**Background**

A bomb disposal service needs a small tracked scout robot that one person carries in a backpack. It goes ahead of the team into buildings, climbs stairs, watches for hours and carries a sensor or tool to the object. The service runs the robots itself and repairs them in its own workshop. It will take 150 a year.

**Goals**

- Carry a 5 kg payload, changed without tools and supplied at 25.2 V nominal.
- Drive at 0.8 m/s or more on level ground.
- With payload, climb slopes of 35° and stairs of 190 mm rise and 270 mm going.
- Free itself, with payload, when its belly hangs on an edge.
- Watch for 5 hours at an average draw of 35 W, or drive steadily for 2 hours.
- See to all four sides by day and night; carry sound both ways.

**Constraints**

- Packed size at most 500 x 370 x 280 mm, antennas fitted.
- Mass at most 11 kg without payload.
- Sealed to IP65.
- One press on the robot cuts drive power, and it then holds still on a 35° slope with payload.
- A fall onto any part that sticks out must not break a drive.
- The power pack changes in the field without tools.
- Parts that wear on the ground change with hand tools, without opening the sealed body.
- This is a premium product: reliability and repair come before purchase price, but tooling must suit the volume.

## Design

**What the stairs and the backpack ask**

The nosings of the steepest stairs lie √(190² + 270²) = 330 mm apart. To rest on two of them at all times, the robot needs 660 mm of support, yet it must pack into 500 mm. Fixed tracks of that length lose at once, so something must unfold.

At the brief's limits the laden robot weighs 16 kg, or 157 N. On 35° it pulls back with 157 x sin 35° = 90 N, which is 45 N a side. At the belt's pitch radius of 52.5 mm that is 2.4 N m per sprocket.

**Flippers in front, a plain tail behind**

The main axles stand 300 mm apart. Two tracked flippers on the front axle reach 240 mm to their tip pulleys, and two hand-set rods form a tail. A second powered pair at the rear would climb better, but its gearmotor (580 g) and arms (about 1.1 kg by estimate) would take 9.7 kg past 11.

With the flippers' lower runs level with the ground and the rods at 18° down, support runs from 237 mm ahead of the front axle to about 521 mm behind it, roughly 760 mm. The rods' tips then hang 23 mm clear, so the robot settles back about 6° before they bear. Until then only 537 mm bear, short of the 660. A lowest lock hole about 8° further down, with the brackets' slots lengthened to match, would bring the tips to the ground.

**One flipper motor, because two don't fit**

The flipper gearmotor with its brake is 56 + 26 + 12 = 94 mm long, and the hull is 164 mm wide inside at the front. Two in line need 188 mm. One motor therefore turns both flippers through a 12 mm cross shaft inside the hollow track shafts. They can't move separately, but they turn endlessly and no cable crosses a turning joint.

To lift a hung-up rear, the flippers push down behind the front axle. With 11 kg at mid-wheelbase and the payload 225 mm back, this takes 11 x 9.81 x 0.150 + 5 x 9.81 x 0.225 = 27.2 N m. The drive is rated at 28 N m: a 50 W motor, a 200:1 planetary gearhead and a 20:40 spur pair, 400:1 in all, at 60° a second.

**A clutch for falls**

A fall on a flipper would go straight into the gearhead, whose peak is 26 N m. The large gear is therefore clamped between two friction linings by three disc springs. At 4.4 kN, a mean radius of 14.4 mm and a friction of 0.3, it slips at 2 x 4400 x 0.3 x 0.0144 = 38 N m, which is 19 N m on the gearhead. An absolute encoder reads the cross shaft itself, so slipping loses no position.

Grease would ruin the linings. This gear pair runs slowly and seldom, so its teeth carry a dry MoS2 film instead.

The cross shaft is hardened 420 stainless steel. At slip, with one arm taking everything, its square end, 10 mm across the flats, with its corners turned off and the end screw's M5 thread inside, sees about 38,000 / (0.184 x 10³) = 207 MPa in shear. The square tapers, and an end screw draws the 42CrMo4 hub up it to remove play.

**Track motors behind the axle**

The cross shaft occupies the axle line, so the track motors can't sit there. A pinion meshing directly with the shaft's gear would put them 30 mm back, exactly where the flipper motor lies. An idler gear moves them to 73.5 mm, where the two units meet end to end with 1.2 mm between their brakes.

Each has a 70 W motor, a 14:1 gearhead and a further 2:1 in the gears. That gives 3 N m at the sprocket, 6 at peak, against the 2.4 needed. At 175 rpm a pitch circumference of 330 mm gives 0.96 m/s. The power-off brake holds 0.14 x 28 = 3.9 N m.

Each drive shaft runs in two 6804 bearings, 22 mm apart, in a carrier screwed to the hull. With the full 157 N under the flipper's belt, 61.5 mm outside the inner one, the outer bearing carries 157 x 61.5 / 22 = 439 N, far below its static rating of over 2 kN.

**Belts that come off with hand tools**

The tracks are rubber moulded over two aramid plies, with inner teeth and guide horns. They are the only pieces with moulds of their own: a belt can't be cut from stock. Each rear axle slides in a dovetail outside the sealed room. Moved 10 mm forward, it gives 20 mm of slack to lift the horns over the rim; moved 6 mm back, it takes up 12 mm of the 930 mm belt. Acetal skids carry the lower run between the wheels.

**Hull, lid and sealing**

The hull must hold both axles' seats in line and stay watertight. A folded box would need machined inserts and sealed seams, and a casting die isn't earned back at 150 a year. Tub and lid are milled from 6061 and anodised, with side walls down to 2.5 mm. O-rings seal the lid, the carriers and the floor screws; lip seals close the shafts.

Most other metal pieces are milled or turned. The flipper plates, the clutch's pressure plate, the tray and the clutch guard are laser-cut. The loose gears are hobbed in 16MnCr5 and case-hardened; the last gear of each track is hobbed on the 42CrMo4 drive shaft itself. Wheels are turned and milled from acetal, and the battery cradle and gear guards are printed in PA12.

**Energy, heat and leads**

Seven cells in series give the payload's 25.2 V. At 8 Ah the pack holds 202 Wh; nine tenths of that at 35 W last 5.2 hours. It lies low behind a floor door with four captive ring screws. The computer hangs under the lid's fins and the radio partly behind them; both press on the lid through thermal pads, so no fan breaks the seal. The payload turns into a bayonet with ring contacts, which stay dead until a payload is sensed.

Four cameras with infrared lamps look out of the hull, and the nose carries loudspeaker and microphone. Leads to the lid have loops, so it lifts 60 mm before they are unplugged.

**Order of assembly and service**

1. The flipper gearmotor goes in from above. The clutch, set on the bench, enters with its shaft through the left carrier's seat.
2. Track motors go in from above, and carriers from the sides.
3. Boards, cameras and the loaded lid close the hull.
4. Skids, wheels, main tracks, flippers and tail follow from outside. For a new main track I plan on taking the flipper off first.

**Check against the brief**

- Packed size: met. 451 x 332 x 250 mm with the rods at 72° up, over screw heads and rods.
- Mass: met on the estimate of 9.7 kg; to be weighed.
- Payload: change without tools and 25.2 V met, by bayonet and sprung latch. The 5 kg are in the sums for slope, lifting and bearings; the port's own strength is to be tested.
- Speed: met, 0.96 m/s.
- 35° slope: torque met, 3 against 2.4 N m; grip and track losses to be tested.
- Stairs: 760 against 660 mm of length, but the tail bears only once the robot has settled back 6°. Not shown yet: the climb is to be tested, and the lock hole must move down if the robot settles too far. One tail rod under the whole 157 N sees about 340 MPa at rest, below the yield of 7075-T6, about 500 MPa; shock and fatigue are still to be worked out.
- Freeing itself: 28 against 27.2 N m at 11 kg, with the hull level and the payload centred over its port. Nose-up, a tall payload can ask more than the rated torque and draws on the 33 N m peak. Not shown yet: the worst tilt must be worked out with the buyer's tallest payload, then tested.
- Watching: 5.2 hours if nine tenths of a new pack are usable; not shown for an aged or cold one. If a discharge test gives less than 175 Wh, the pack must grow. Driving: about 2.6 hours if it draws the estimated 70 W; to be tested.
- Stop and hold: the front button cuts the motor supply and the brakes close, 3.9 against 2.4 N m. Met by the brakes; the belts' grip at 35° is to be tested.
- Falls: the clutch protects the flippers' gearhead, while the track drives have no clutch; their shock load needs a drop height from the buyer, then a sum and a test. The tapered squares stay tight only to an estimated 35 N m, so a fall on one arm can work them before the clutch slips. The taper or the end screw's pull must change until they hold above 38 N m.
- IP65: to be tested.
- Sight and sound: fitted; range to be tested. Stowed flippers narrow the side view to their windows.
- Power pack without tools: met.
- Wearing parts from outside: met for tracks and wheels, not shown for skids. A skid's screws also press the side camera's panel on its gasket; with the skid off, two screws hold the panel, both at its top. It needs lower screws of its own.
- Volume: the processes suit 150 a year. Price: not costed.

Two more weak spots remain. The dry film on the flipper gears has an unproven life, and lining wear lowers the slip torque, so the clutch needs checking at service. An endurance run must set both intervals before release.

design.py (build123d, millimetres) builds the pieces and their assembly, and ends with product, the parts list, where each made piece names the folder of its shop programs. Its other words: bodies: what moves as one, the first standing still; joins: how the copies of a body hold; joints: a tree, each at 0 in the pose drawn; stops: copies that meet at the end of a range; couples: gears, screws, belts and cables; rolls: how it runs on the floor; cables: drawn only; order: each copy with the way it comes from, and how far; show: about six seconds of the product at work; along: threaded on before the wire is fixed; carries: the load of its use; yearly: how many are made in a year; spec: the ratings, loads, sizes and flows of such a product; drives: what moves each axis; tools: tool points with their payload. Part 1 of 4:

FILE: design.py
"""Backpackable tracked robot: two main tracks, two tracked flippers on one shaft, four cameras and a folding tail."""
import math
from collections import namedtuple
from functools import cache

from build123d import *


# ---------------------------------------------------------------- axes
AXLE_Z, WHEELBASE = 61, 300
FLIPPER_SPAN = 239.7  # a belt of 70 teeth on pulleys of 33 and 10
TRACK_X, TRACK_W = 113, 40
FLIPPER_X, FLIPPER_W = 150, 30

# ---------------------------------------------------------------- hull tub
HULL_X, HULL_FRONT, HULL_REAR, HULL_BOTTOM, RIM_Z = 89, -27, 327, 32, 105
HULL_L, HULL_MID = HULL_REAR - HULL_FRONT, (HULL_FRONT + HULL_REAR) / 2
KEEL_CHAMFER, CORNER_CHAMFER = 2, 1.5
MOUTH_W, MOUTH_L, MOUTH_R, RIM_UNDER = 156, 331, 10, 97
END_WALL, SIDE_WALL, WALL_R = 4, 2.5, 20.5
ROOM_SIDE = [(82, HULL_FRONT + END_WALL), (82, 24), (HULL_X - SIDE_WALL, 42), (HULL_X - SIDE_WALL, HULL_REAR - END_WALL)]
LEDGE_Z, BAY_Z, FLOOR_Z, POCKET_R = 41, 37, 34.5, 8.5
BAND_Z, BAND_X, BAND_RAMP = (48, 76), 78.5, (218, 238)  # the wall stays thick where the rear axles sit
SILL_TOP, SILL_X = 83, 84  # below and above the band, a full wall stands behind the edges of their dovetails
BAND_SIDE, SILL_SIDE = ([*ROOM_SIDE[:-1], (HULL_X - SIDE_WALL, BAND_RAMP[0]), (x, BAND_RAMP[1]), (x, HULL_REAR - END_WALL)] for x in (BAND_X, SILL_X))
ROOM_LEVELS = [(SILL_SIDE, LEDGE_Z, BAND_Z[0]), (BAND_SIDE, *BAND_Z), (SILL_SIDE, BAND_Z[1], SILL_TOP), (ROOM_SIDE, SILL_TOP, RIM_UNDER)]
DRIVE_BAY = (-77.5, 77.5, -15, 98)  # x from, x to, y from, y to
FLOOR_POCKETS = [(-23, 60, -15, 98), (-60, -39, -15, 18), (-60, -39, 57, 98), (-77.5, 77.5, 106, 130),
                 (-77.5, -49.5, 138, 315), (49.5, 77.5, 138, 315), (-46, 46, 291, 315)]
FLOOR_THREAD, SKID_THREAD, BRACKET_THREAD, SLIDE_THREAD, BLOCK_THREAD, HATCH_THREAD = 5.8, 6, 5.8, 6.2, 6.3, 3.7
CORD_D, CORD_GROOVE, CORD_DEEP = 2, 2.6, 1.55
LID_CORD = (161, 336, 12.5)  # width, length and corner radius of its middle line
RING_CORD, RING_GROOVE, RING_DEEP = 1.5, 2, 1.15
COVER_SCREW, COVER_CLEAR, COVER_SINK, COVER_HEAD, COVER_THREAD = 2.5, 2.9, 5.4, 1.4, 6.3
FOOT_RING, FOOT_RING_SEAT = (4.5, 1), (6.8, 0.75)  # an O-ring round each screw that passes the floor
PITCH = {2: 0.4, 2.5: 0.45, 3: 0.5, 4: 0.7, 5: 0.8, 6: 1}
CLEAR = {2: 2.4, 2.5: 2.9, 3: 3.4, 4: 4.5, 5: 5.5}
LEAD_IN, PRESS, BEARING_PRESS, PLASTIC_PRESS, BOND_PLAY = 0.4, 0.03, 0.01, 0.08, 0.03

# ---------------------------------------------------------------- lid
DECK_Z, EAVE_Z, SHOULDER_ANGLE, NOSE_Z = 110, 109.5, 7.5, 107.5
CHANNEL_FRONT, CHANNEL_REAR, CHANNEL_NECK, CHANNEL_KINK, CHANNEL_R, CHANNEL_CHAMFER = 45.5, 55, 81, 107.5, 10, 0.8
LID_SCREW_X, LID_SCREW_Y, LID_SEAT_Z, LID_THREAD = 84.5, 172, 108.3, 5.4
LID_SCREWS = ([(s * LID_SCREW_X, HULL_MID + LID_SCREW_Y * (2 * k / 7 - 1)) for s in (-1, 1) for k in range(8)]
              + [(LID_SCREW_X * k / 2, HULL_MID + s * LID_SCREW_Y) for s in (-1, 1) for k in (-1, 0, 1)])
FINS, FIN_T, FIN_PITCH, FIN_FOOT_PITCH = 13, 2.2, 7.9, 6.15
FIN_FOOT, FIN_END, FIN_H, FIN_END_H = 79.5, 174, 7.5, 2
CEILING_Z, SHOULDER_CEILING_Z, LID_POCKET_R = 107.5, 108.7, 7
DECK_POCKETS = [(-50, 50, -15.5, -1), (-52, 52, 66, 199), (-52, 52, 266, 315)]
SHOULDER_POCKETS = [(48, 76, 10, 61), (56, 76, 104, 184), (56, 76, 196, 315)]
HATCH_Y, HATCH_W, HATCH_R, HATCH_T, HATCH_HOLE, HATCH_RING, HATCH_CHAMFER = 32, 68, 15, 2, 46, 52, 0.5
HATCH_SCREWS = [(a * u, b * v) for u, v in ((17.3, 30.6), (30.6, 17.3)) for a in (-1, 1) for b in (-1, 1)]
PORT_Y, CAP_D, CAP_RIM_H, CAP_H, CAP_FLATS, CAP_CHAMFER = 225, 54, 6, 11.5, 45, 1
CAP_ROOM_D, CAP_ROOM_H, PORT_RING, PORT_THREAD = 40, 8.5, 45, 20
LUG_IN, LUG_OUT, LUG_FOOT, LUG_FOOT_H, LUG_H, LUG_ANGLES = 27.4, 32, 33, 1, 6, (36, 58)
LUG_CHAMFER, LUG_SLOT_R, TAB_R, TAB_H, TAB_ANGLES = 0.6, 30, 29.7, 3, (26, 56)
RAMP_L, RAMP_SLOPE, RAMP_IN = 4, 0.125, 27.1  # the lead-in on each tab
STOP_R, STOP_PIN, STOP_PLAY = 30.3, (6, 8), 0.02  # behind the cap
LATCH_R, LATCH_D, LATCH_PROUD, LATCH_STROKE, LATCH_PLAY, LATCH_THREAD, LATCH_L = 32.3, 10, 2.2, 2.5, 0.1, 14, 9  # behind the cap
ANTENNA_X = 66.3
ANTENNA_SPOTS = [(-1, -7), (1, -7), (1, 79)]  # side, y
BASE_D, BASE_H, BASE_CUP_D, BASE_FLOOR = 31.5, 6, 24, 2
BASE_STUD, BASE_STUD_L, BASE_RELIEF, BASE_RING, ANTENNA_STUD = 12, 7, (10.6, 1.6), 13, 8
SPRING_D, SPRING_WIRE, SPRING_PITCH, SPRING_FOOT, SPRING_TOP = 12.6, 2, 4.4, 7, 34
SLEEVE_D, SLEEVE_TOP, WHIP_D, WHIP_TOP = 16, 59, 15, 124
WHIP_STUD_L, WHIP_SOCKET_L, COAX_D = 9, 10, 1.8

# ---------------------------------------------------------------- nose and cameras
CAMERA_Z, BEZEL_T, BEZEL_TOP_W, BEZEL_LEAN, BEZEL_SPLIT_Z, BEZEL_CHAMFER = 85, 7, 90, 8, 64.2, 1.5
BEZEL_SCREWS = [(s * u, v) for u, v in ((39, 15.2), (35.2, -16.8)) for s in (-1, 1)]
SIDE_CAMERA_Z = 63  # level with the windows of the stowed flippers
MASK_T, MASK_SEAT, MASK_TIP, MASK_TOP, MASK_R, MASK_SINK = 2.5, 5, (40.3, 4.6), (13, 17.2), 4, 5
MASK_SCREWS = [(s * u, v) for u, v in ((18.8, 9), (18.8, -9), (36.7, 0)) for s in (-1, 1)]
DOME_D, DOME_SKIRT, DOME_FLANGE, DOME_WALL, GLASS_T, DOME_CHAMFER = 28, 1.5, 31, 1.5, 1, 1.3
LAMP_X, LAMP_D, LAMP_CHAMFER, WINDOW_D = 26, 12, 2, 14
LAMP_ROOM_D, LAMP_BOARD_D, LAMP_BOARD_T, GASKET_T, GASKET_SEAT = 11, 13, 1, 1.6, 1.1
LENS_THREAD, CAMERA_D, CAMERA_L, CAMERA_HOLE, WIRE_HOLE = 12, 19, 14, 21, 5
BUTTON_Z, BUTTON_D, BUTTON_RIM, BUTTON_RING, BUTTON_SINK, BUTTON_L = 52.5, 16, 18, 12, 1, 22
BUTTON_WASHER, BUTTON_WASHER_SEAT, BUTTON_SEAL = 0.8, 0.6, 17
CHARGE_AT, CHARGE_THREAD, CHARGE_L = (-45, 50), 12, 12  # on the rear wall
CHIN_Z, CHIN_LAND, CHIN_ANGLE = 34, 2.2, 30
GRILLE_T, GRILLE_OUT, GRILLE_GAP, GRILLE_BROW, GRILLE_INNER_CHAMFER, GRILLE_OUTER_CHAMFER = 10, 87.5, 0.6, 6.5, 3, 2
GRILLE_MID, GRILLE_PITCH, GRILLE_HOLE, GRILLE_SEAT, BROW_BLEND = (64.8, 70.3), 5, 2, 5.5, 4
GRILLE_SCREWS = [(50, 99), (81, 99), (42.5, 42.6), (81, 42.6)]
SPEAKER = (20, 40, 5)
SPEAKER_ROOM, GROMMET_AT, GROMMET_D = (34, 45, 8), (GRILLE_MID[0], GRILLE_MID[1] + 13), 6  # the leads pass over the clutch
BREATHER_AT, BREATHER_HOLE, BREATHER_D = (GRILLE_MID[0], GRILLE_MID[1] - 13), 2, 8  # behind the right grille
PANEL_L, PANEL_T, PANEL_BOSS, PANEL_R = 130, 3, (88, 40), 4
PANEL_SCREWS = [(s * 58, 100.5) for s in (-1, 1)]
PANEL_WINDOWS, PANEL_WINDOW = [(s * 31, 92) for s in (-1, 1)], (52, 12)
PANEL_SLOTS, PANEL_SLOT = [(s * 54, SIDE_CAMERA_Z) for s in (-1, 1)], (38, 14)  # beside the boss

# ---------------------------------------------------------------- belts and wheels
BELT_PITCH, WHEEL_TEETH, TIP_TEETH, TRACK_TEETH, FLIPPER_TEETH = 10, 33, 10, 93, 70
WHEEL_PITCH_R, TIP_PITCH_R = (n * BELT_PITCH / math.tau for n in (WHEEL_TEETH, TIP_TEETH))
BELT_IN, BELT_OUT, BELT_TOOTH_R, GUIDE_W, GUIDE_H, GUIDE_FOOT, GUIDE_TOP = 1.5, 2, 2.6, 5, 5, 7, 4  # about the pitch line
CLEAT_FOOT, CLEAT_TOP, CLEAT_R = 7, 4, 4
CLEAT_H = AXLE_Z - WHEEL_PITCH_R - BELT_OUT
TRACK_CLEATS, TRACK_PHASE, FLIPPER_CLEATS, FLIPPER_PHASE = 31, 3, 23, 7.5
WHEEL_D, TIP_D = (round(2 * (r - BELT_IN) - 0.1, 1) for r in (WHEEL_PITCH_R, TIP_PITCH_R))
PLY_T, PLY_GAP = 0.8, 3  # two plies of cord on the pitch line
GAP_D, GROOVE_W, GROOVE_DEEP, DISH_D = 6, 6, 5.4, 85
WHEEL_W, PULLEY_W, TIP_W, WEB_T, PULLEY_WEB, SPOKES, SPOKE_W, WINDOW_RADII, WINDOW_R = 38, 20, 17, 8, 4.5, 6, 7, (22, 39), 4.5
WEB_Z = ((WHEEL_W - WEB_T) / 2, (WHEEL_W + WEB_T) / 2)  # the spokes stand under the middle of the belt
BELL_IN, BELL_OUT, BELL_T, HEX_MOUTH = 40.5, 48, 6, (20, 0.9)  # the sprocket's hub reaches over the carrier
WHEEL_X, PULLEY_X, TIP_X = TRACK_X - WHEEL_W / 2, FLIPPER_X - PULLEY_W / 2, FLIPPER_X - TIP_W / 2
SKID_L, SKID_W, SKID_Z, SKID_TOP, SKID_SOLE, SKID_WALL, SKID_RIB, SKID_NOSE = 166, 32, 12.8, 42, 5.5, 4, 3, 8
SKID_SCREWS, SKID_WASHER = [(u, 36.5) for u in (-60, -20, 20, 60)], (3.2, 7, 0.5)

# ---------------------------------------------------------------- track drives
MODULE, BACKLASH, PINION_TEETH, IDLER_TEETH, GEAR_TEETH = 1, 0.08, 20, 44, 40
GEAR_X, GEAR_W, PINION_W, IDLER_RISE = 73, 8, 10, 9
IDLER_AT = tuple(MODULE * (GEAR_TEETH + IDLER_TEETH) / 2 * f(math.radians(IDLER_RISE)) for f in (math.cos, math.sin))
MOTOR_AT = (IDLER_AT[0] + MODULE * (IDLER_TEETH + PINION_TEETH) / 2, IDLER_AT[1])  # behind and above the axle
MOUNT_T, MOUNT_WEB, TRACK_MOUNT_X, TRACK_FOOT = 8, 4, 64, (31, 93)
TRACK_FOOT_SCREWS, TRACK_FOOT_DOWELS, FOOT_THREAD, DOWEL_D, DOWEL_L, DOWEL_DEEP = (39, 86), (49, 77), 8.2, 3, 8, 5
Gearhead = namedtuple("Gearhead", "d length pilot circle shaft ratio")
TRACK_HEAD, FLIPPER_HEAD = Gearhead(32, 29, 16, 26, 8, 14), Gearhead(38, 56, 22, 31, 10, 200)
KEY_W, KEY_PROUD, SHAFT_COLLAR = 3, 1.2, 2  # DIN 6885, 3 x 3
TRACK_MOTOR_D, TRACK_MOTOR_L, STATOR_PLATE_T, BRAKE_D, BRAKE_L = 43, 26.4, 5, 32, 12
GUARD_T, GUARD_FOOT, GUARD_FOOT_T, GUARD_SKIRT, GUARD_ROOF, GUARD_SCREWS, GUARD_THREAD = 1.5, (62, 87), 2, 17.5, 31, (66, 83), 5.5
GUARD_EDGE = [(-14, 77.5), (-4, 81.3), (26, 81.3), (46, 85.8), (95, 85.8)]  # y and x of the roof's edge, along the hull's wall
B6804, B6805, B698, B688 = (20, 32, 7), (25, 37, 7), (8, 19, 6), (8, 16, 5)  # bore, outside, width
SHOULDER_D, BUSH_PLAY = 22, 0.07  # a shoulder passes the lugs of a DIN 472 circlip, which leave 22.9; a bush is E10 in its H7 seat
BEARING_X, SPACER_L, CLIP_GROOVE_D, CLIP_GROOVE_W, CLIP_T = 85, 15, 33.7, 1.3, 1.2
SLEEVE_X = BEARING_X + 2 * B6804[2] + SPACER_L
SPIGOT_D, SPIGOT_L, CARRIER_HUB_D, CARRIER_L, SHAFT_SEAL, CROSS_SEAL = 43, 7, 38, 30, (22, 30, 4), (12, 19, 5)
SPIGOT_BORE, SPIGOT_DEEP, SEAL_CHAMFER = SPIGOT_D + 0.1, 21, 0.6
SIDE_PLATE_T, SIDE_PLATE_END, SIDE_PLATE_TOP, SIDE_PLATE_R = 2.5, 64.5, 104.5, 4
SIDE_PLATE_SCREWS = [(-3, 100.5), (32, 100.5), (60, 100.5), (-22, 82), (-22, 47), (-20, 36.5), (20, 36.5), (60, 36.5)]
SEAL_SLEEVE_L, HEX_AF, SHAFT_END_X, PULLEY_HUB_L, HUB_D = 7, 17, 151, 8.5, 28.4
BUSH, BUSH_X = (12, 14, 12), 131  # inboard of the cross shaft's square
HEX_X = SLEEVE_X + SEAL_SLEEVE_L

SLIDE_W, SLIDE_T, SLIDE_L, SLIDE_TAIL, SLIDE_SUNK, SLIDE_PLAY = 23.8, 5, 36, 12, 2.5, 0.1
SLIDE_SLACK, SLIDE_TAKE_UP = 10, 6
DOVETAIL_H, DOVETAIL_LAND, DOVETAIL_FROM, DOVETAIL_R = 2.1, 0.3, -45, 8  # at 45 degrees, along both edges of the slide
SLIDE_SCREWS = [(-25, s * 6.5) for s in (-1, 1)]  # a key reaches them through the windows of the wheel
GUIDE_POCKET, GUIDE_R = (-73, 35), 3.5  # from and to, about the axle; open to the rear, and long enough ahead for the jack screw to back out
BLOCK_AT, BLOCK_L, BLOCK_T, JACK_H, JACK_D, JACK_L = -54, 9, 7, 3.5, 4, 25  # the block's screws stand ahead of the wheel's rim
BLOCK_SCREWS = [(BLOCK_AT, s * 7.5) for s in (-1, 1)]
IDLER_BEARING_X, IDLER_HUB_D, AXLE_BORE = 98.5, 40, 14

# ---------------------------------------------------------------- flipper drive
FLIPPER_MOUNT_X, FLIPPER_MOTOR_Y, FLIPPER_FOOT, FLIPPER_MOUNT_TOP = -27, 30, (-13, 50.5), 23.5
FLIPPER_FOOT_SCREWS, FLIPPER_FOOT_DOWELS, CROSS_BUSH = (-7, 46.5), (5, 16), (12, 14, 8)
STAY_X, STAY_FOOT, STAY_SCREWS, STAY_DOWELS, STAY_TOP, STAY_BUSH = -53.7, (21.5, 53), (26, 48.5), (33.5, 41), 9.5, (10, 12, 6)
FLIPPER_MOTOR_D, FLIPPER_MOTOR_L, FLIPPER_PINION_W = 40, 26, 13.5
CLUTCH_GUARD, CLUTCH_GUARD_T, CLUTCH_GUARD_SCREWS = (-60, -27.5, -14, 46), 1.21, (-6, 10)
CROSS_D, END_PLAY = 12, 0.3
SQUARE_AF, SQUARE_L, SQUARE_TAPER = 10, 9.1, 1 / 5  # across the flats where it enters the hub; the end screw draws the hub up the taper, so that it has no play
SQUARE_D, SQUARE_CHAMFER, CROSS_CONE = 11.6, 0.8, 1  # the squares pass inside the lips of the seals, which a cone then opens
SQUARE_RUN_OUT, SQUARE_ANGLE = (SQUARE_D - SQUARE_AF) / SQUARE_TAPER, math.degrees(math.atan(SQUARE_TAPER / 2))  # the flats fade out with no shoulder
CLUTCH_X, CLUTCH_D, CLUTCH_FLANGE, CLUTCH_SLEEVE, CLUTCH_FLAT, LINING_T, FLIPPER_GEAR_W = -36.2, 37.4, 3, 20, 8.5, 1.5, 12  # the linings reach to the roots of the teeth
PRESSURE_D, PRESSURE_T, DISC_SPRING, DISC_FITTED, DISCS, NUT_D, NUT_L = 41, 3.2, (20.4, 40, 2), 2.5, 3, 32, 6
CLUTCH_GEAR = CLUTCH_FLANGE + LINING_T
CLUTCH_PLATE = CLUTCH_GEAR + FLIPPER_GEAR_W + LINING_T
CLUTCH_STACK = CLUTCH_PLATE + PRESSURE_T
CLUTCH_NUT = CLUTCH_STACK + DISCS * DISC_FITTED
CLUTCH_L, CLUTCH_PIN, CLUTCH_PIN_L, CLUTCH_PIN_AT = 35.6, 4, 18, CLUTCH_GEAR + FLIPPER_GEAR_W / 2  # the gear covers the pin
ENCODER_D, ENCODER_T, ENCODER_EAR, ENCODER_EAR_T, ENCODER_BACK = 27, 8, 17.5, 2, 8

PLATE_T, PLATE_GAP, PLATE_HOLE, HUB_CIRCLE, HUB_FLANGE = 2.66, 22, 42, 50, 58
RAIL_R, RAIL_ENDS, RAIL_T, RAIL_LIP, RAIL_NOSE = 48.2, (38, 212), 6, 2.5, (6, 1.5)  # the sole lies 0.2 inside the belt's teeth
RAIL_EARS, RAIL_EAR_R, RAIL_BLEND = [(62, -10.5), (190, -10.5)], 6, 4.5  # along the sole, and under it
PLATE_R = RAIL_R - RAIL_LIP
RAIL_SLOPE = (WHEEL_PITCH_R - TIP_PITCH_R) / FLIPPER_SPAN
RAIL_LEAN = math.degrees(math.asin(RAIL_SLOPE))
PLATE_SPAN = FLIPPER_SPAN - 1.5  # the plates end short, so that the slack belt's guide horns pass round them
PLATE_TIP_R = PLATE_R - PLATE_SPAN * RAIL_SLOPE
SPACER_D, POST_AT, POST_D, POST_THREAD, TIP_JACK_L = 8, 202, 10, 6.4, 25
TIP_SLACK, TIP_TAKE_UP = 10, 3  # slid forward, the tip pulley lets the belt's guide horns lift over its rim
FORK_H, FORK_LEG, FORK_BRIDGE, FORK_EYE, FORK_R, TIP_SHIM = 12, 1.9, (16.5, 21.5), 6.5, 2.5, 0.5
PLATE_WINDOWS = [(55, 19, 72, 19), (78, 27.5, 186, 11)]  # front and rear end, each with its half height; the side camera looks through the long one
RING_X, HUB_X, HUB_BOSS_D, HUB_FLANGE_T, HUB_RECESS = 133, SHAFT_END_X + 1 + END_PLAY, 20, 3, (39, 2)
INNER_PLATE_X, OUTER_PLATE_X = FLIPPER_X - PLATE_GAP / 2 - PLATE_T, FLIPPER_X + PLATE_GAP / 2
HUB_L, HUB_BORE, SCALLOP_CIRCLE, SCALLOP_D = 11.5, 8, 48, 17

# ---------------------------------------------------------------- tail
ROD_X, ROD_ANGLE, ROD_L, ROD_W, ROD_H, ROD_CHAMFER = 72, 47, 154, 6, 8, 0.8  # from the thumb screw to the tip
ROD_PIVOT, CRANK_ANGLE, CRANK_L, ROD_EYE, ROD_NECK = (344, 69), 72, 35, 13, 22  # behind the hull the rod is cranked down to its pivot
PIVOT_D, PIVOT_THREAD, PIVOT_PLAY, ROD_PIN, ROD_PIN_R, ROD_PIN_PLAY = 6, 5, 0.1, (4, 10), 16, 0.2
CHEEK_T, CHEEK_R, BRACKET_X, BRACKET_T, BRACKET_FOOT = 5, 41.5, (61, 78), 5, 50
BRACKET_SCREWS = [(73.5, z) for z in (56, 100.5)]
KNOB_D, KNOB_L, COLLAR_D, COLLAR_L, THUMB_D, THUMB_L = 10, 3, 9, 4.5, 5, 17.5
PILOT_D, PILOT_L, PILOT_CONE, LOCK_D, LOCK_TURNS = 7.4, 2.6, 1.2, 7.5, 5
LOCK_SETTINGS = (-65, -48, -25, 0, 25)  # for stairs, trailing for kerbs, half raised, raised, stowed
LOCK_ANGLES = [CRANK_ANGLE + setting for setting in LOCK_SETTINGS]

# ---------------------------------------------------------------- battery and electronics
BATTERY, BATTERY_Y, BATTERY_Z, BATTERY_R = (72, 140, 42), 216, 34, 5
BATTERY_KEY, BATTERY_KEY_Y = (2.5, 5), 40  # a groove down one side: depth and width
DOOR, DOOR_R, DOOR_CORD, DOOR_CHAMFER, DOOR_RECESS, FOAM_T = (102, 156, 3), 8, (79, 147, 8.5), 1, 1, 4
DOOR_SCREWS = [(s * 44.7, BATTERY_Y + v) for s in (-1, 1) for v in (-48, 48)]
DOOR_INSERT, DOOR_THREAD = (4, 6, 5), 6.5  # thread inside, thread outside, length
CRADLE_WALL, CRADLE_PLAY, CRADLE_EAR_T, CRADLE_BOSS_H, INSERT_D, INSERT_L = 2, 0.5, 3, 4, 3.5, 4
CRADLE_TOP = BATTERY_Z + BATTERY[2] + CRADLE_WALL
CRADLE_SCREWS = [(s * 44.7, BATTERY_Y + v) for s in (-1, 1) for v in (-60, 60)]
SOCKET_Y, SOCKET, SOCKET_EAR = 200, (24, 12, 6), 17
BOARD_T, CONTROLLER, CONTROLLER_Y = 1.6, (112, 72), 266
CONTROLLER_HOLES = [(a * 31, b * 17) for a in (-1, 1) for b in (-1, 1)]
CONTROLLER_Z = CRADLE_TOP + CRADLE_BOSS_H
DRIVER, DRIVER_Y, DRIVER_X, DRIVER_LIFT = (50, 40), 118, (-52, 0, 52), 3
DRIVER_HOLES = [(a * 21, b * 16) for a in (-1, 1) for b in (-1, 1)]
TRAY, TRAY_Y, TRAY_T, TRAY_DROP, TRAY_THREAD = (130, 110), 144, 1.52, 14, 5.3
TRAY_SCREWS = [(a * 60, TRAY_Y + b * 46) for a in (-1, 1) for b in (-1, 1)]
TRAY_Z, MODULE_H, PAD_T = RIM_Z - TRAY_DROP, 15.5, 1.5
COMPUTER, COMPUTER_Y, RADIO, RADIO_Y, MODULE_INSET = (90, 52), 118, (66, 42), 173, 4
DRIVER_PLUGS = {"power": (-10.5, -15.5), "bus": (11.5, -16), "motor": (-7.2, 15), "sensors": (9.2, 16)}
EDGE_PLUGS = {"power 1": -47, "bus 1": -34.5, "power 2": -22, "battery": -6, "payload": 9.5, "bus 2": 23, "bus 3": 34, "power 3": 47}  # along the controller's front edge
TOP_PLUGS = {"button": (-48.5, 11), "encoder": (-52, 26), "charge": (49, 24), "pack": (-40.5, -12)}
SIDE_PLUG_Y, LAMP_PADS, CABLE_BEND = -6, [(s * 1.4, 0) for s in (-1, 1)], 3.6
CLIP_RISE, LID_CLIP, MOUNT_CLIP, MOUNT_TOP = 6.3, (74, 66), (66.8, 74.5), MOTOR_AT[1] + 19.5

# Faces of the hull as sketch planes: x across, y up from the floor, z outward.
FRONT = Plane((0, HULL_FRONT, 0), (1, 0, 0), (0, -1, 0))
REAR = Plane((0, HULL_REAR, 0), (-1, 0, 0), (0, 1, 0))
SIDES = {s: Plane((s * HULL_X, HULL_MID, 0), (0, s, 0), (s, 0, 0)) for s in (-1, 1)}
UNDERSIDE = Plane((0, 0, HULL_BOTTOM), (-1, 0, 0), (0, 0, -1))
CAMERA_FACES = [FRONT, REAR, SIDES[-1], SIDES[1]]
CAMERA_PLACES = [face.location * Pos(0, z) for face, z in zip(CAMERA_FACES, (CAMERA_Z, CAMERA_Z, SIDE_CAMERA_Z, SIDE_CAMERA_Z))]
BOTH = (-1, 1)  # left and right, as seen from ahead
UP, DOWN = (Align.CENTER, Align.CENTER, Align.MIN), (Align.CENTER, Align.CENTER, Align.MAX)


# ================================================================ shared features
def tan(angle):
    return math.tan(math.radians(angle))


def polar(r, angle):
    return r * math.cos(math.radians(angle)), r * math.sin(math.radians(angle))


def ring_of(d, count, start=0):
    return [polar(d / 2, start + 360 * k / count) for k in range(count)]


def corners(size, inset):
    return [(a * (size[0] / 2 - inset), b * (size[1] / 2 - inset)) for a in BOTH for b in BOTH]


def on(plane, points, z=0):
    """Places on a face, each with z pointing out of the metal."""
    return [plane.location * Pos(u, v, z) for u, v in points]


def at_height(points, z):
    return on(Plane.XY, points, z)


def shifted(places, points=((0, 0),), z=0):
    return [p * Pos(u, v, z) for p in places for u, v in points]


def axle(side, x, y=0, z=0, turn=0):
    """A place on a cross axis: z points outward and x to the rear; y and z count from the front axle."""
    return Plane((side * x, y, AXLE_Z + z), (0, 1, 0), (side, 0, 0)).location * Rot(0, 0, side * turn)


def shoulder_z(x):
    return EAVE_Z + (HULL_X - abs(x)) * tan(SHOULDER_ANGLE)


def bezel_half(z):
    return BEZEL_TOP_W / 2 - (RIM_Z - z) * tan(BEZEL_LEAN)


ANTENNA_PLACES = [Pos(s * ANTENNA_X, y, shoulder_z(ANTENNA_X)) * Rot(0, s * SHOULDER_ANGLE, 0) for s, y in ANTENNA_SPOTS]
FLIPPED = Rot(180, 0, 0)


def bore(places, d, depth):
    with Locations(*places):
        Cylinder(d / 2, depth, align=DOWN, mode=Mode.SUBTRACT)


def core_depth(d):
    return round(1.6 * PITCH[d] + 0.04, 1)


def tapped(places, d, depth):
    """A blind thread, with the core hole that runs on under it."""
    core, end = round(d - PITCH[d], 2), depth + core_depth(d)
    hole = turned([(0, 0), (d, 0), (d, -depth), (core, -depth), (core, -end), (0, -end)])
    with Locations(*places):
        add(hole, mode=Mode.SUBTRACT)


def chamfered(places, d, size):
    """A 90 degree mouth on a hole."""
    with Locations(*places):
        Cone(d / 2, d / 2 + size, size, align=DOWN, mode=Mode.SUBTRACT)


def sink_d(d):
    return round(2.24 * d + 0.1, 1)  # ISO 10642


def countersunk(places, d, depth):
    bore(places, CLEAR[d], depth)
    chamfered(places, CLEAR[d], (sink_d(d) - CLEAR[d]) / 2)


def sunk(place, d):
    """Where a countersunk screw seats under the face."""
    return place * Pos(0, 0, -(sink_d(d) - 2.24 * d) / 2)


def outline(points, plane=Plane.XY, radius=0):
    with BuildSketch(plane) as sketch:
        Polygon(*counterclockwise(points), align=None)
        if radius:
            fillet(sketch.vertices(), radius)
    return sketch.sketch


def counterclockwise(points):
    points = list(points)
    area = sum(a[0] * b[1] - a[1] * b[0] for a, b in zip(points, points[1:] + points[:1]))
    return points if area > 0 else points[::-1]


def pockets(boxes, z, radius):
    """Rounded rectangles (x from, x to, y from, y to) at one height."""
    with BuildSketch(Plane.XY.offset(z)) as sketch:
        for x0, x1, y0, y1 in boxes:
            with Locations(((x0 + x1) / 2, (y0 + y1) / 2)):
                RectangleRounded(x1 - x0, y1 - y0, radius)
    return sketch.sketch


def cord_groove(path, y, z):
    w, l, r = path
    with BuildSketch(Plane.XY.offset(z)) as sketch, Locations((0, y)):
        RectangleRounded(w + CORD_GROOVE, l + CORD_GROOVE, r + CORD_GROOVE / 2)
        RectangleRounded(w - CORD_GROOVE, l - CORD_GROOVE, r - CORD_GROOVE / 2, mode=Mode.SUBTRACT)
    return sketch.sketch


def annulus(inner, outer, plane=Plane.XY, at=(0, 0)):
    with BuildSketch(plane) as sketch, Locations(at):
        Circle(outer / 2)
        Circle(inner / 2, mode=Mode.SUBTRACT)
    return sketch.sketch


def sectors(r0, r1, angles, plane, at=(0, 0)):
    """Four arcs of a ring, between two angles from the length axis."""
    with BuildSketch(plane) as sketch, Locations(at):
        for a in BOTH:
            for b in BOTH:
                rays = [polar(2 * r1, 90 - t) for t in angles]
                Polygon(*counterclockwise([(0, 0)] + [(a * u, b * v) for u, v in rays]), align=None)
        Circle(r1, mode=Mode.INTERSECT)
        Circle(r0, mode=Mode.SUBTRACT)
    return sketch.sketch


def lozenge(r0, r1, span):
    """Two circles on the x axis and their outer tangents."""
    angle = 90 - math.degrees(math.asin((r0 - r1) / span))
    (x0, y0), (x1, y1) = polar(r0, angle), polar(r1, angle)
    with BuildSketch() as sketch:
        with BuildLine():
            ThreePointArc((x0, y0), (-r0, 0), (x0, -y0))
            Line((x0, -y0), (span + x1, -y1))
            ThreePointArc((span + x1, -y1), (span + r1, 0), (span + x1, y1))
            Line((span + x1, y1), (x0, y0))
        make_face()
    return sketch.sketch


def half_section(steps):
    """The corners (r, z) of a turned piece, from its steps (diameter, z, chamfer)."""
    points, plain = [], [(s[0] / 2, s[1]) for s in steps]
    for k, (step, here) in enumerate(zip(steps, plain)):
        if len(step) < 3:
            points.append(here)
            continue
        for other in (plain[k - 1], plain[(k + 1) % len(plain)]):
            share = step[2] / math.dist(here, other)
            points.append(tuple(u + (v - u) * share for u, v in zip(here, other)))
    return points


def turn(steps, mode=Mode.ADD):
    revolve(outline(half_section(steps), Plane.XZ), Axis.Z, mode=mode)


def turned(steps):
    with BuildPart() as piece:
        turn(steps)
    return piece.part


def tube(inner, outer, length, chamfer=0, z=0):
    c = (chamfer,) if chamfer else ()
    return [(inner, z, *c), (outer, z, *c), (outer, z + length, *c), (inner, z + length, *c)]


def tip_d(teeth):
    return MODULE * (teeth + 2)


def gear_outline(teeth):
    """Involute teeth of 20 degrees, the first on +x."""
    pitch = MODULE * teeth / 2
    base, root, tip = pitch * math.cos(math.radians(20)), pitch - 1.25 * MODULE, pitch + MODULE
    involute = lambda r: math.tan(a := math.acos(min(base / r, 1))) - a
    half = lambda r: math.degrees((math.pi * MODULE / 2 - BACKLASH) / (2 * pitch) + involute(pitch) - involute(r))
    start = max(base, root)
    with BuildLine() as tooth:
        for s in BOTH:
            ThreePointArc(*(polar(r, s * half(r)) for r in (start, pitch, tip)))
            if start > root:
                Line(polar(root, s * half(start)), polar(start, s * half(start)))
        ThreePointArc(*(polar(tip, s * half(tip)) for s in (-1, 0, 1)))
        ThreePointArc(*(polar(root, a) for a in (half(start), 180 / teeth, 360 / teeth - half(start))))
    return Face(Wire([edge.rotate(Axis.Z, 360 * k / teeth) for k in range(teeth) for edge in tooth.edges()]))


def meshed(turned, teeth, toward, mate_teeth):
    """The turn of a gear that lies in direction toward from its mate."""
    return toward + 180 + 180 / mate_teeth + (toward - turned) * teeth / mate_teeth


# ================================================================ hull
def side_points(side, points, y=0):
    """Points (y, z) of the product on that side's face."""
    return [(side * (u + y - HULL_MID), v) for u, v in points]


def about_axle(points):
    return [(u, AXLE_Z + v) for u, v in points]


def mirrored(points):
    return [(s * u, v) for s in BOTH for u, v in points]


BEZEL_HOLES = [(u, CAMERA_Z + v) for u, v in BEZEL_SCREWS]
LAMPS = [(s * LAMP_X, 0) for s in BOTH]
FEET = [*((s * (TRACK_MOUNT_X + MOUNT_T / 2), TRACK_FOOT_SCREWS, TRACK_FOOT_DOWELS) for s in BOTH),
        (FLIPPER_MOUNT_X - MOUNT_T / 2, FLIPPER_FOOT_SCREWS, FLIPPER_FOOT_DOWELS), (STAY_X - MOUNT_T / 2, STAY_SCREWS, STAY_DOWELS)]
FOOT_SCREWS = [(x, y) for x, screws, _ in FEET for y in screws]
FOOT_DOWELS = [(x, y) for x, _, dowels in FEET for y in dowels]
DRIVER_SCREWS = [(x + u, DRIVER_Y + v) for x in DRIVER_X for u, v in DRIVER_HOLES]


def below(points):
    return on(UNDERSIDE, [(-x, y) for x, y in points])


def front_corners():
    """Chamfers the two upright edges beside the grilles."""
    for s in BOTH:
        x, y = s * HULL_X, HULL_FRONT
        extrude(outline([(x, y), (x - s * CORNER_CHAMFER, y), (x, y + CORNER_CHAMFER)]), DECK_Z, mode=Mode.SUBTRACT)


def room_outline(side, z):
    with BuildSketch(Plane.XY.offset(z)) as room:
        Polygon(*side, *[(-x, y) for x, y in reversed(side)], align=None)
        fillet(room.vertices(), WALL_R)
    return room.sketch


GUIDE_HALF = SLIDE_W / 2 + SLIDE_PLAY
DOVETAIL_ENDS = [(DOVETAIL_FROM, s * (GUIDE_HALF + DOVETAIL_H - DOVETAIL_R)) for s in BOTH]


def make_dovetail():
    """The undercut that holds a rear axle's slide down; z = 0 is its floor."""
    half = [(GUIDE_HALF + DOVETAIL_H, 0), (GUIDE_HALF, DOVETAIL_H)]
    with BuildPart() as way:
        extrude(outline(half + [(-v, w) for v, w in reversed(half)], Plane.YZ.offset(DOVETAIL_FROM)), GUIDE_POCKET[1] - DOVETAIL_FROM)
        with Locations(*DOVETAIL_ENDS):
            Cone(DOVETAIL_R, DOVETAIL_R - DOVETAIL_H, DOVETAIL_H, align=UP)
    return way.part


def make_hull_tub():
    with BuildPart() as tub:
        with Locations((0, HULL_MID, HULL_BOTTOM)):
            Box(2 * HULL_X, HULL_L, RIM_Z - HULL_BOTTOM, align=UP)
        chamfer(tub.edges().filter_by(Axis.X).group_by(Axis.Z)[0], KEEL_CHAMFER)
        front_corners()
        # the mouth, and the room that is undercut behind its rim
        extrude(pockets([(-MOUTH_W / 2, MOUTH_W / 2, HULL_MID - MOUTH_L / 2, HULL_MID + MOUTH_L / 2)], RIM_UNDER, MOUTH_R), RIM_Z - RIM_UNDER, mode=Mode.SUBTRACT)
        for side, z0, z1 in ROOM_LEVELS:
            extrude(room_outline(side, z0), z1 - z0, mode=Mode.SUBTRACT)
        extrude(pockets([DRIVE_BAY], BAY_Z, POCKET_R), LEDGE_Z - BAY_Z, mode=Mode.SUBTRACT)
        extrude(pockets(FLOOR_POCKETS, FLOOR_Z, POCKET_R), LEDGE_Z - FLOOR_Z, mode=Mode.SUBTRACT)
        extrude(cord_groove(LID_CORD, HULL_MID, RIM_Z), -CORD_DEEP, mode=Mode.SUBTRACT)
        tapped(at_height(LID_SCREWS, RIM_Z), COVER_SCREW, LID_THREAD)
        # floor: battery opening and the seats of mounts, cradle and drivers
        with BuildSketch(Plane.XY.offset(HULL_BOTTOM)), Locations((0, BATTERY_Y)):
            RectangleRounded(BATTERY[0] + 2, BATTERY[1] + 2, BATTERY_R + 1)
        extrude(amount=LEDGE_Z - HULL_BOTTOM, mode=Mode.SUBTRACT)
        countersunk(below(FOOT_SCREWS), 4, BAY_Z - HULL_BOTTOM)
        bore(at_height(FOOT_SCREWS, BAY_Z), *FOOT_RING_SEAT)
        bore(below(FOOT_DOWELS), DOWEL_D - PRESS, BAY_Z - HULL_BOTTOM)
        tapped(below(DOOR_SCREWS), DOOR_INSERT[1], DOOR_THREAD)
        tapped(at_height(CRADLE_SCREWS, LEDGE_Z), 3, FLOOR_THREAD)
        tapped(at_height(DRIVER_SCREWS, LEDGE_Z), COVER_SCREW, COVER_THREAD)
        # four camera stations
        bore(CAMERA_PLACES, CAMERA_HOLE, END_WALL + 1)
        bore(shifted(CAMERA_PLACES, LAMPS), WIRE_HOLE, END_WALL + 1)
        # front and rear
        tapped(on(FRONT, BEZEL_HOLES + mirrored(GRILLE_SCREWS)) + on(REAR, BEZEL_HOLES), COVER_SCREW, COVER_THREAD)
        bore(on(FRONT, [(0, BUTTON_Z)]), BUTTON_D + 0.1, END_WALL + 1)
        bore(on(FRONT, mirrored([GROMMET_AT])), GROMMET_D, END_WALL + 3)
        bore(on(FRONT, [BREATHER_AT]), BREATHER_HOLE, END_WALL + 3)
        tapped(on(REAR, mirrored(BRACKET_SCREWS)), 3, BRACKET_THREAD)
        bore(on(REAR, [CHARGE_AT]), CHARGE_THREAD, END_WALL + 1)
        # sides
        for s, face in SIDES.items():
            seat = on(face, side_points(s, [(0, AXLE_Z)]))
            bore(seat, SPIGOT_BORE, SPIGOT_DEEP)
            chamfered(seat, SPIGOT_BORE, 2 * LEAD_IN)
            tapped(on(face, side_points(s, SIDE_PLATE_SCREWS) + PANEL_SCREWS), COVER_SCREW, COVER_THREAD)
            tapped(on(face, SKID_SCREWS), 3, SKID_THREAD)
            with BuildSketch(face), Locations(*side_points(s, [(sum(GUIDE_POCKET) / 2, AXLE_Z)], WHEELBASE)):
                RectangleRounded(GUIDE_POCKET[1] - GUIDE_POCKET[0], 2 * GUIDE_HALF, GUIDE_R)
            extrude(amount=-SLIDE_SUNK, mode=Mode.SUBTRACT)
            add(axle(s, HULL_X - SLIDE_SUNK, WHEELBASE) * make_dovetail(), mode=Mode.SUBTRACT)
            tapped(on(face, side_points(s, about_axle(SLIDE_SCREWS), WHEELBASE), -SLIDE_SUNK), 4, SLIDE_THREAD)
            tapped(on(face, side_points(s, about_axle(BLOCK_SCREWS), WHEELBASE), -SLIDE_SUNK), 3, BLOCK_THREAD)
    return tub.part


def fin_outlines():
    for k in range(FINS):
        n = k - FINS // 2
        line = [(n * FIN_FOOT_PITCH, FIN_FOOT), (n * FIN_PITCH, CHANNEL_KINK), (n * FIN_PITCH, FIN_END)]
        yield [(x + FIN_T / 2, y) for x, y in line] + [(x - FIN_T / 2, y) for x, y in reversed(line)]


CHANNEL_EDGE = [(CHANNEL_FRONT, HULL_FRONT - 21), (CHANNEL_FRONT, CHANNEL_NECK), (CHANNEL_REAR, CHANNEL_KINK), (CHANNEL_REAR, HULL_REAR + 21)]
FIN_SIDE = [(FIN_FOOT, DECK_Z), (FIN_END, DECK_Z), (FIN_END, DECK_Z + FIN_END_H), (CHANNEL_KINK, DECK_Z + FIN_H), (FIN_FOOT + FIN_H, DECK_Z + FIN_H)]


def make_fins():
    with BuildPart() as fins:
        with BuildSketch(Plane.XY.offset(DECK_Z)):
            for points in fin_outlines():
                Polygon(*points, align=None)
        extrude(amount=FIN_H)
        extrude(outline(FIN_SIDE, Plane.YZ), HULL_X, both=True, mode=Mode.INTERSECT)
    return fins.part


def beside_tab(r, d, play):
    """The angle between the corner of a tab and a pin that stands against it."""
    return math.degrees(math.acos((TAB_R ** 2 + r ** 2 - (d / 2 + play) ** 2) / (2 * TAB_R * r)))


# Turned clockwise, one rear tab runs against the stop pin, and the latch springs up behind the other. Opened, that tab meets the stop pin from its far side.
STOP_ASIDE = beside_tab(STOP_R, STOP_PIN[0], STOP_PLAY)
CAP_TURN = round(2 * (TAB_ANGLES[0] - STOP_ASIDE), 1)
STOP_AT, LATCH_AT = ((x, PORT_Y + y) for x, y in (polar(STOP_R, 90 + TAB_ANGLES[0] - STOP_ASIDE), polar(LATCH_R, 90 - TAB_ANGLES[0] + beside_tab(LATCH_R, LATCH_D, LATCH_PLAY))))


def make_lid():
    ridge = shoulder_z(0)
    with BuildPart() as lid:
        extrude(outline([(-HULL_X, RIM_Z), (HULL_X, RIM_Z), (HULL_X, EAVE_Z), (0, ridge), (-HULL_X, EAVE_Z)], FRONT), -HULL_L)
        # the channel between the shoulders, which narrows ahead of the fins
        extrude(outline(CHANNEL_EDGE + [(-x, y) for x, y in reversed(CHANNEL_EDGE)], Plane.XY.offset(DECK_Z), CHANNEL_R), 20, mode=Mode.SUBTRACT)
        chamfer(lid.edges().filter_by(lambda e: e.bounding_box().min.Z > DECK_Z + 1), CHANNEL_CHAMFER)
        rise = ridge + 1 - NOSE_Z
        ends = [(HULL_FRONT, RIM_Z), (HULL_REAR, RIM_Z), (HULL_REAR, NOSE_Z), (HULL_REAR - rise, ridge + 1), (HULL_FRONT + rise, ridge + 1), (HULL_FRONT, NOSE_Z)]
        extrude(outline(ends, Plane.YZ), HULL_X + 1, both=True, mode=Mode.INTERSECT)
        front_corners()
        add(make_fins())
        # payload port: four bayonet lugs round a sealed socket
        deck, port = Plane.XY.offset(DECK_Z), (0, PORT_Y)
        extrude(sectors(LUG_IN, LUG_OUT, LUG_ANGLES, deck, port), LUG_H)
        chamfer(lid.edges(Select.LAST).filter_by(GeomType.CIRCLE).group_by(Axis.Z)[-1].group_by(SortBy.RADIUS)[-1], LUG_CHAMFER)
        extrude(sectors(LUG_IN, LUG_FOOT, LUG_ANGLES, deck, port), LUG_FOOT_H)
        bore(at_height([port], DECK_Z + TAB_H), 2 * LUG_SLOT_R, TAB_H)
        bore(at_height([port], DECK_Z), PORT_THREAD, DECK_Z - RIM_Z)
        bore(at_height([STOP_AT], DECK_Z), STOP_PIN[0] - PRESS, DECK_Z - RIM_Z)
        bore(at_height([LATCH_AT], DECK_Z), LATCH_THREAD, DECK_Z - RIM_Z)
        # hatch
        bore(at_height([(0, HATCH_Y)], DECK_Z), HATCH_HOLE, DECK_Z - RIM_Z)
        tapped(at_height([(u, HATCH_Y + v) for u, v in HATCH_SCREWS], DECK_Z), 2, HATCH_THREAD)
        for y, ring in ((HATCH_Y, HATCH_RING), (PORT_Y, PORT_RING)):
            middle = ring + RING_CORD
            extrude(annulus(middle - RING_GROOVE, middle + RING_GROOVE, deck, (0, y)), -RING_DEEP, mode=Mode.SUBTRACT)
        # antenna seats, square to the shoulders
        bore(ANTENNA_PLACES, BASE_STUD, 10)
        bore(ANTENNA_PLACES, BASE_RING + 2 * RING_GROOVE, RING_DEEP)
        bore(at_height(LID_SCREWS, ridge), COVER_SINK, ridge - LID_SEAT_Z)
        bore(at_height(LID_SCREWS, LID_SEAT_Z), COVER_CLEAR, LID_SEAT_Z - RIM_Z)
        # underside
        extrude(pockets(DECK_POCKETS, RIM_Z, LID_POCKET_R), CEILING_Z - RIM_Z, mode=Mode.SUBTRACT)
        both = SHOULDER_POCKETS + [(-x1, -x0, y0, y1) for x0, x1, y0, y1 in SHOULDER_POCKETS]
        extrude(pockets(both, RIM_Z, LID_POCKET_R), SHOULDER_CEILING_Z - RIM_Z, mode=Mode.SUBTRACT)
        tapped([p * FLIPPED for p in at_height(TRAY_SCREWS, RIM_Z)], 3, TRAY_THREAD)
    return lid.part

def make_hatch():
    with BuildPart() as hatch:
        with BuildSketch():
            RectangleRounded(HATCH_W, HATCH_W, HATCH_R)
        extrude(amount=HATCH_T)
        chamfer(hatch.edges().group_by(Axis.Z)[-1], HATCH_CHAMFER)
        countersunk(at_height(HATCH_SCREWS, HATCH_T), 2, HATCH_T)
    return hatch.part


PORT_CAP, TAB_T = [(CAP_ROOM_D, 0), (CAP_D, 0), (CAP_D, CAP_H, CAP_CHAMFER), (0, CAP_H), (0, CAP_ROOM_H), (CAP_ROOM_D, CAP_ROOM_H)], TAB_H - 0.1
RAMPS = [Rot(0, 0, start + math.degrees(RAMP_L / 2 / RAMP_IN) + half) for half in (0, 180) for start in (90 - TAB_ANGLES[1], 90 + TAB_ANGLES[0])]
CAP_SQUARE = ring_of(CAP_FLATS * math.sqrt(2), 4, 45)


def make_port_cap():
    with BuildPart() as cap:
        turn(PORT_CAP)
        with BuildSketch(Plane.XY.offset(CAP_RIM_H)):
            Circle(CAP_D)
            Rectangle(CAP_FLATS, CAP_FLATS, mode=Mode.SUBTRACT)
        extrude(amount=CAP_H, mode=Mode.SUBTRACT)
        for k in range(4):
            bevel(CAP_SQUARE[k - 1], CAP_SQUARE[k], CAP_CHAMFER, CAP_H)
        extrude(sectors(CAP_D / 2 - 1, TAB_R, TAB_ANGLES, Plane.XY), TAB_T)
        # turned clockwise, the ramps run under the lugs and press the cap onto its seal
        wedge = [(RAMP_L / 2, TAB_T), (-RAMP_L, TAB_T), (-RAMP_L, TAB_T - 1.5 * RAMP_L * RAMP_SLOPE)]
        for ramp in RAMPS:
            extrude(outline(wedge, Plane(ramp * Plane.YZ.offset(RAMP_IN).location)), TAB_R - RAMP_IN + 1, mode=Mode.SUBTRACT)
    return cap.part


ANTENNA_BASE = [(ANTENNA_STUD, -BASE_STUD_L), (BASE_STUD, -BASE_STUD_L, 0.7), (BASE_STUD, -BASE_RELIEF[1]), (BASE_RELIEF[0], -BASE_RELIEF[1]), (BASE_RELIEF[0], 0), (BASE_D, 0, 0.3),
                (BASE_D, BASE_H, 1), (BASE_CUP_D, BASE_H, 1.5), (BASE_CUP_D, BASE_FLOOR), (ANTENNA_STUD, BASE_FLOOR)]


def make_antenna_base():
    return turned(ANTENNA_BASE)


# ================================================================ nose and camera heads
def mask_outline(grow=0, z=0):
    half = [(MASK_TIP[0], -MASK_TIP[1]), MASK_TIP, MASK_TOP, (-MASK_TOP[0], MASK_TOP[1])]
    with BuildSketch(Plane.XY.offset(z)) as sketch:
        Polygon(*half, *[(-u, -v) for u, v in half], align=None)
        fillet(sketch.vertices(), MASK_R)
        if grow:
            offset(amount=grow)
    return sketch.sketch


def camera_seat():
    """Pockets for mask, dome and windows in front; for gasket, lamp boards and camera behind."""
    extrude(mask_outline(0.15, MASK_SEAT), BEZEL_T - MASK_SEAT, mode=Mode.SUBTRACT)
    bore(at_height([(0, 0)], MASK_SEAT), DOME_FLANGE + 0.3, GLASS_T)
    bore(at_height(LAMPS, MASK_SEAT), WINDOW_D + 0.2, GLASS_T)
    bore(at_height(LAMPS, MASK_SEAT), LAMP_ROOM_D, MASK_SEAT)
    bore(at_height([(0, 0)], MASK_SEAT), LENS_THREAD, MASK_SEAT)  # S-mount, M12 x 0.5
    bore(at_height(MASK_SCREWS, MASK_SEAT), COVER_SCREW, MASK_SEAT)
    extrude(mask_outline(-0.5), GASKET_SEAT, mode=Mode.SUBTRACT)
    bore(at_height(LAMPS, GASKET_SEAT + LAMP_BOARD_T), LAMP_BOARD_D + 0.4, LAMP_BOARD_T)


def nose_outline(z0, z1, about):
    return outline([(s * bezel_half(z), z - about) for s, z in ((-1, z0), (1, z0), (1, z1), (-1, z1))])


def chin(about, thick):
    """Cuts the slope along the foot of a nose panel."""
    low = CHIN_Z - about
    extrude(outline([(low, CHIN_LAND), (low + (thick - CHIN_LAND) / tan(CHIN_ANGLE), thick), (low, thick)], Plane.YZ), HULL_X + 1, both=True, mode=Mode.SUBTRACT)


def make_camera_bezel():
    with BuildPart() as bezel:
        extrude(nose_outline(BEZEL_SPLIT_Z, RIM_Z, CAMERA_Z), BEZEL_T)
        chamfer(bezel.edges().group_by(Axis.Z)[-1].sort_by(Axis.Y)[-1], BEZEL_CHAMFER)
        camera_seat()
        bore(at_height(BEZEL_SCREWS, BEZEL_T), COVER_SINK, COVER_HEAD)
        bore(at_height(BEZEL_SCREWS, BEZEL_T), COVER_CLEAR, BEZEL_T)
    return bezel.part


def make_side_panel():
    with BuildPart() as panel:
        with BuildSketch():
            with Locations((0, (HULL_BOTTOM + RIM_Z) / 2 - SIDE_CAMERA_Z)):
                RectangleRounded(PANEL_L, RIM_Z - HULL_BOTTOM, PANEL_R)
            with Locations(*[(u, v - SIDE_CAMERA_Z) for u, v in PANEL_WINDOWS]):
                SlotOverall(*PANEL_WINDOW, mode=Mode.SUBTRACT)
            with Locations(*[(u, v - SIDE_CAMERA_Z) for u, v in PANEL_SLOTS]):
                SlotOverall(*PANEL_SLOT, rotation=90, mode=Mode.SUBTRACT)
        extrude(amount=PANEL_T)
        with BuildSketch():
            RectangleRounded(*PANEL_BOSS, 2 * PANEL_R)
        extrude(amount=BEZEL_T)
        camera_seat()
        bore(at_height([(u, v - SIDE_CAMERA_Z) for u, v in PANEL_SCREWS], PANEL_T), COVER_CLEAR, PANEL_T)
        bore(at_height([(u, v - SIDE_CAMERA_Z) for u, v in SKID_SCREWS], PANEL_T), CLEAR[3], PANEL_T)
    return panel.part


def make_camera_mask():
    with BuildPart() as mask:
        extrude(mask_outline(), MASK_T)
        for points, d, size in (([(0, 0)], DOME_D + 0.4, DOME_CHAMFER), (LAMPS, LAMP_D, LAMP_CHAMFER)):
            bore(at_height(points, MASK_T), d, MASK_T)
            chamfered(at_height(points, MASK_T), d, size)
        bore(at_height(MASK_SCREWS, MASK_T), MASK_SINK, COVER_HEAD)
        bore(at_height(MASK_SCREWS, MASK_T), COVER_CLEAR, MASK_T)
    return mask.part


def make_camera_gasket():
    with BuildPart() as gasket:
        extrude(mask_outline(-1), GASKET_T)
        bore(at_height([(0, 0)], GASKET_T), CAMERA_HOLE, GASKET_T)
        bore(at_height(LAMPS, GASKET_T), LAMP_ROOM_D - 2, GASKET_T)
    return gasket.part


def make_button_panel():
    with BuildPart() as panel:
        extrude(nose_outline(CHIN_Z, BEZEL_SPLIT_Z - 0.4, BUTTON_Z), BEZEL_T)
        chin(BUTTON_Z, BEZEL_T)
        bore(at_height([(0, 0)], BEZEL_T), BUTTON_D + 0.2, BEZEL_T)
        bore(at_height([(0, 0)], BEZEL_T), BUTTON_RIM + 0.4, BUTTON_SINK + BUTTON_WASHER_SEAT)
        bore([Location(FLIPPED)], BUTTON_SEAL + RING_CORD + RING_GROOVE, RING_DEEP)
    return panel.part


GRILLE_HOLES = ([(GRILLE_PITCH * i, GRILLE_PITCH * j) for i in range(-2, 3) for j in range(-4, 5)]
                + [(a * 1.5 * GRILLE_PITCH, b * 3.5 * GRILLE_PITCH) for a in BOTH for b in BOTH])
GRILLE_CORNERS = [(x - GRILLE_MID[0], z - GRILLE_MID[1]) for x, z in (
    (bezel_half(CHIN_Z) + GRILLE_GAP, CHIN_Z), (GRILLE_OUT, CHIN_Z), (GRILLE_OUT, RIM_Z), (bezel_half(RIM_Z) + GRILLE_GAP, RIM_Z))]
GRILLE_FIXINGS = [(x - GRILLE_MID[0], z - GRILLE_MID[1]) for x, z in GRILLE_SCREWS]


def bevel(a, b, size, top):
    """Cuts a 45 degree chamfer along the top edge from a to b; the metal lies to its left."""
    along = (Vector(b) - Vector(a)).normalized()
    across = Plane((*a, top), Vector(-along.Y, along.X, 0), along)
    extrude(outline([(size + 1, 1), (-1, 1), (-1, -size - 1)], across), 2 * HULL_X, both=True, mode=Mode.SUBTRACT)


@cache
def make_right_grille():
    with BuildPart() as grille:
        extrude(outline(GRILLE_CORNERS), GRILLE_T)
        bevel(*GRILLE_CORNERS[2:], GRILLE_BROW, GRILLE_T)
        fillet(grille.edges().group_by(Axis.Z)[-1].sort_by(Axis.Y)[-1], BROW_BLEND)
        for k, size in ((1, GRILLE_OUTER_CHAMFER), (3, GRILLE_INNER_CHAMFER)):
            bevel(GRILLE_CORNERS[k], GRILLE_CORNERS[(k + 1) % 4], size, GRILLE_T)
        chin(GRILLE_MID[1], GRILLE_T)
        with BuildSketch():
            RectangleRounded(*SPEAKER_ROOM[:2], 3.5)
        extrude(amount=SPEAKER_ROOM[2], mode=Mode.SUBTRACT)
        bore(at_height(GRILLE_HOLES, GRILLE_T), GRILLE_HOLE, GRILLE_T)
        bore(at_height(GRILLE_FIXINGS, GRILLE_T), COVER_SINK, GRILLE_T - GRILLE_SEAT)
        bore(at_height(GRILLE_FIXINGS, GRILLE_T), COVER_CLEAR, GRILLE_T)
    return grille.part


def make_left_grille():
    with BuildPart() as grille:
        add(make_right_grille())
        mirror(about=Plane.YZ, mode=Mode.REPLACE)
    return grille.part


# ================================================================ tracks and wheels
def along_belt(rear_r, span, count, phase=0):
    """Even places on the pitch line, from the front of the front wheel over the top; x points outward."""
    lean = math.asin((WHEEL_PITCH_R - rear_r) / span)
    front, run, rear = WHEEL_PITCH_R * (math.pi / 2 + lean), span * math.cos(lean), rear_r * (math.pi / 2 - lean)
    length = 2 * (front + run + rear)
    for k in range(count):
        s = (phase + k * length / count) % length
        side, s = (1, s) if s <= length / 2 else (-1, length - s)
        if s <= front + run:
            angle, on_run = math.pi - min(s, front) / WHEEL_PITCH_R, max(s - front, 0)
            x, y = WHEEL_PITCH_R * math.cos(angle) + on_run * math.cos(lean), WHEEL_PITCH_R * math.sin(angle) - on_run * math.sin(lean)
        else:
            angle = (length / 2 - s) / rear_r
            x, y = span + rear_r * math.cos(angle), rear_r * math.sin(angle)
        yield Pos(x, side * y) * Rot(0, 0, side * math.degrees(angle))


def make_cleat(width):
    top = BELT_OUT + CLEAT_H
    with BuildPart() as cleat:
        extrude(outline([(BELT_OUT - 1, s * CLEAT_FOOT / 2) for s in BOTH] + [(top, s * CLEAT_TOP / 2) for s in (1, -1)]), width / 2, both=True)
        with BuildSketch(Plane.XZ) as face:
            Rectangle(top, width, align=(Align.MIN, Align.CENTER))
            fillet(face.vertices().group_by(Axis.X)[-1], CLEAT_R)
        extrude(amount=CLEAT_FOOT, both=True, mode=Mode.INTERSECT)
    return cleat.part


def cord_ply(width, rear_r, span):
    """An endless woven ply of aramid cord, which carries the pull; one lies in each half of a belt."""
    outer, inner = (lozenge(WHEEL_PITCH_R + s * PLY_T / 2, rear_r + s * PLY_T / 2, span) for s in (1, -1))
    with BuildPart() as ply:
        with BuildSketch():
            add(outer)
            add(inner, mode=Mode.SUBTRACT)
        extrude(amount=(width - PLY_GAP) / 2)
    return ply.part


def ply_places(width):
    return [Pos(0, 0, z) for z in (-width / 2, PLY_GAP / 2)]


def track(width, rear_r, span, teeth, cleats, phase):
    """An endless rubber belt: cleats outside; inside round teeth, each with a guide horn, so that it bends freely between them."""
    loop = lambda grow: lozenge(WHEEL_PITCH_R + grow, rear_r + grow, span)
    cleat, back, inside, ply = make_cleat(width), loop(BELT_OUT), loop(-BELT_IN), cord_ply(width, rear_r, span)
    pitches = [p * Pos(-BELT_IN, 0) for p in along_belt(rear_r, span, teeth)]
    with BuildPart() as belt:
        with BuildSketch():
            add(back)
            add(inside, mode=Mode.SUBTRACT)
            with Locations(*pitches):
                Circle(BELT_TOOTH_R)
        extrude(amount=width / 2, both=True)
        with BuildSketch(), Locations(*pitches):
            Polygon((0.5, -GUIDE_FOOT / 2), (0.5, GUIDE_FOOT / 2), (-GUIDE_H, GUIDE_TOP / 2), (-GUIDE_H, -GUIDE_TOP / 2), align=None)
        extrude(amount=GUIDE_W / 2, both=True)
        with Locations(*along_belt(rear_r, span, cleats, phase)):
            add(cleat)
        with Locations(*ply_places(width)):
            add(ply, mode=Mode.SUBTRACT)
    return belt.part
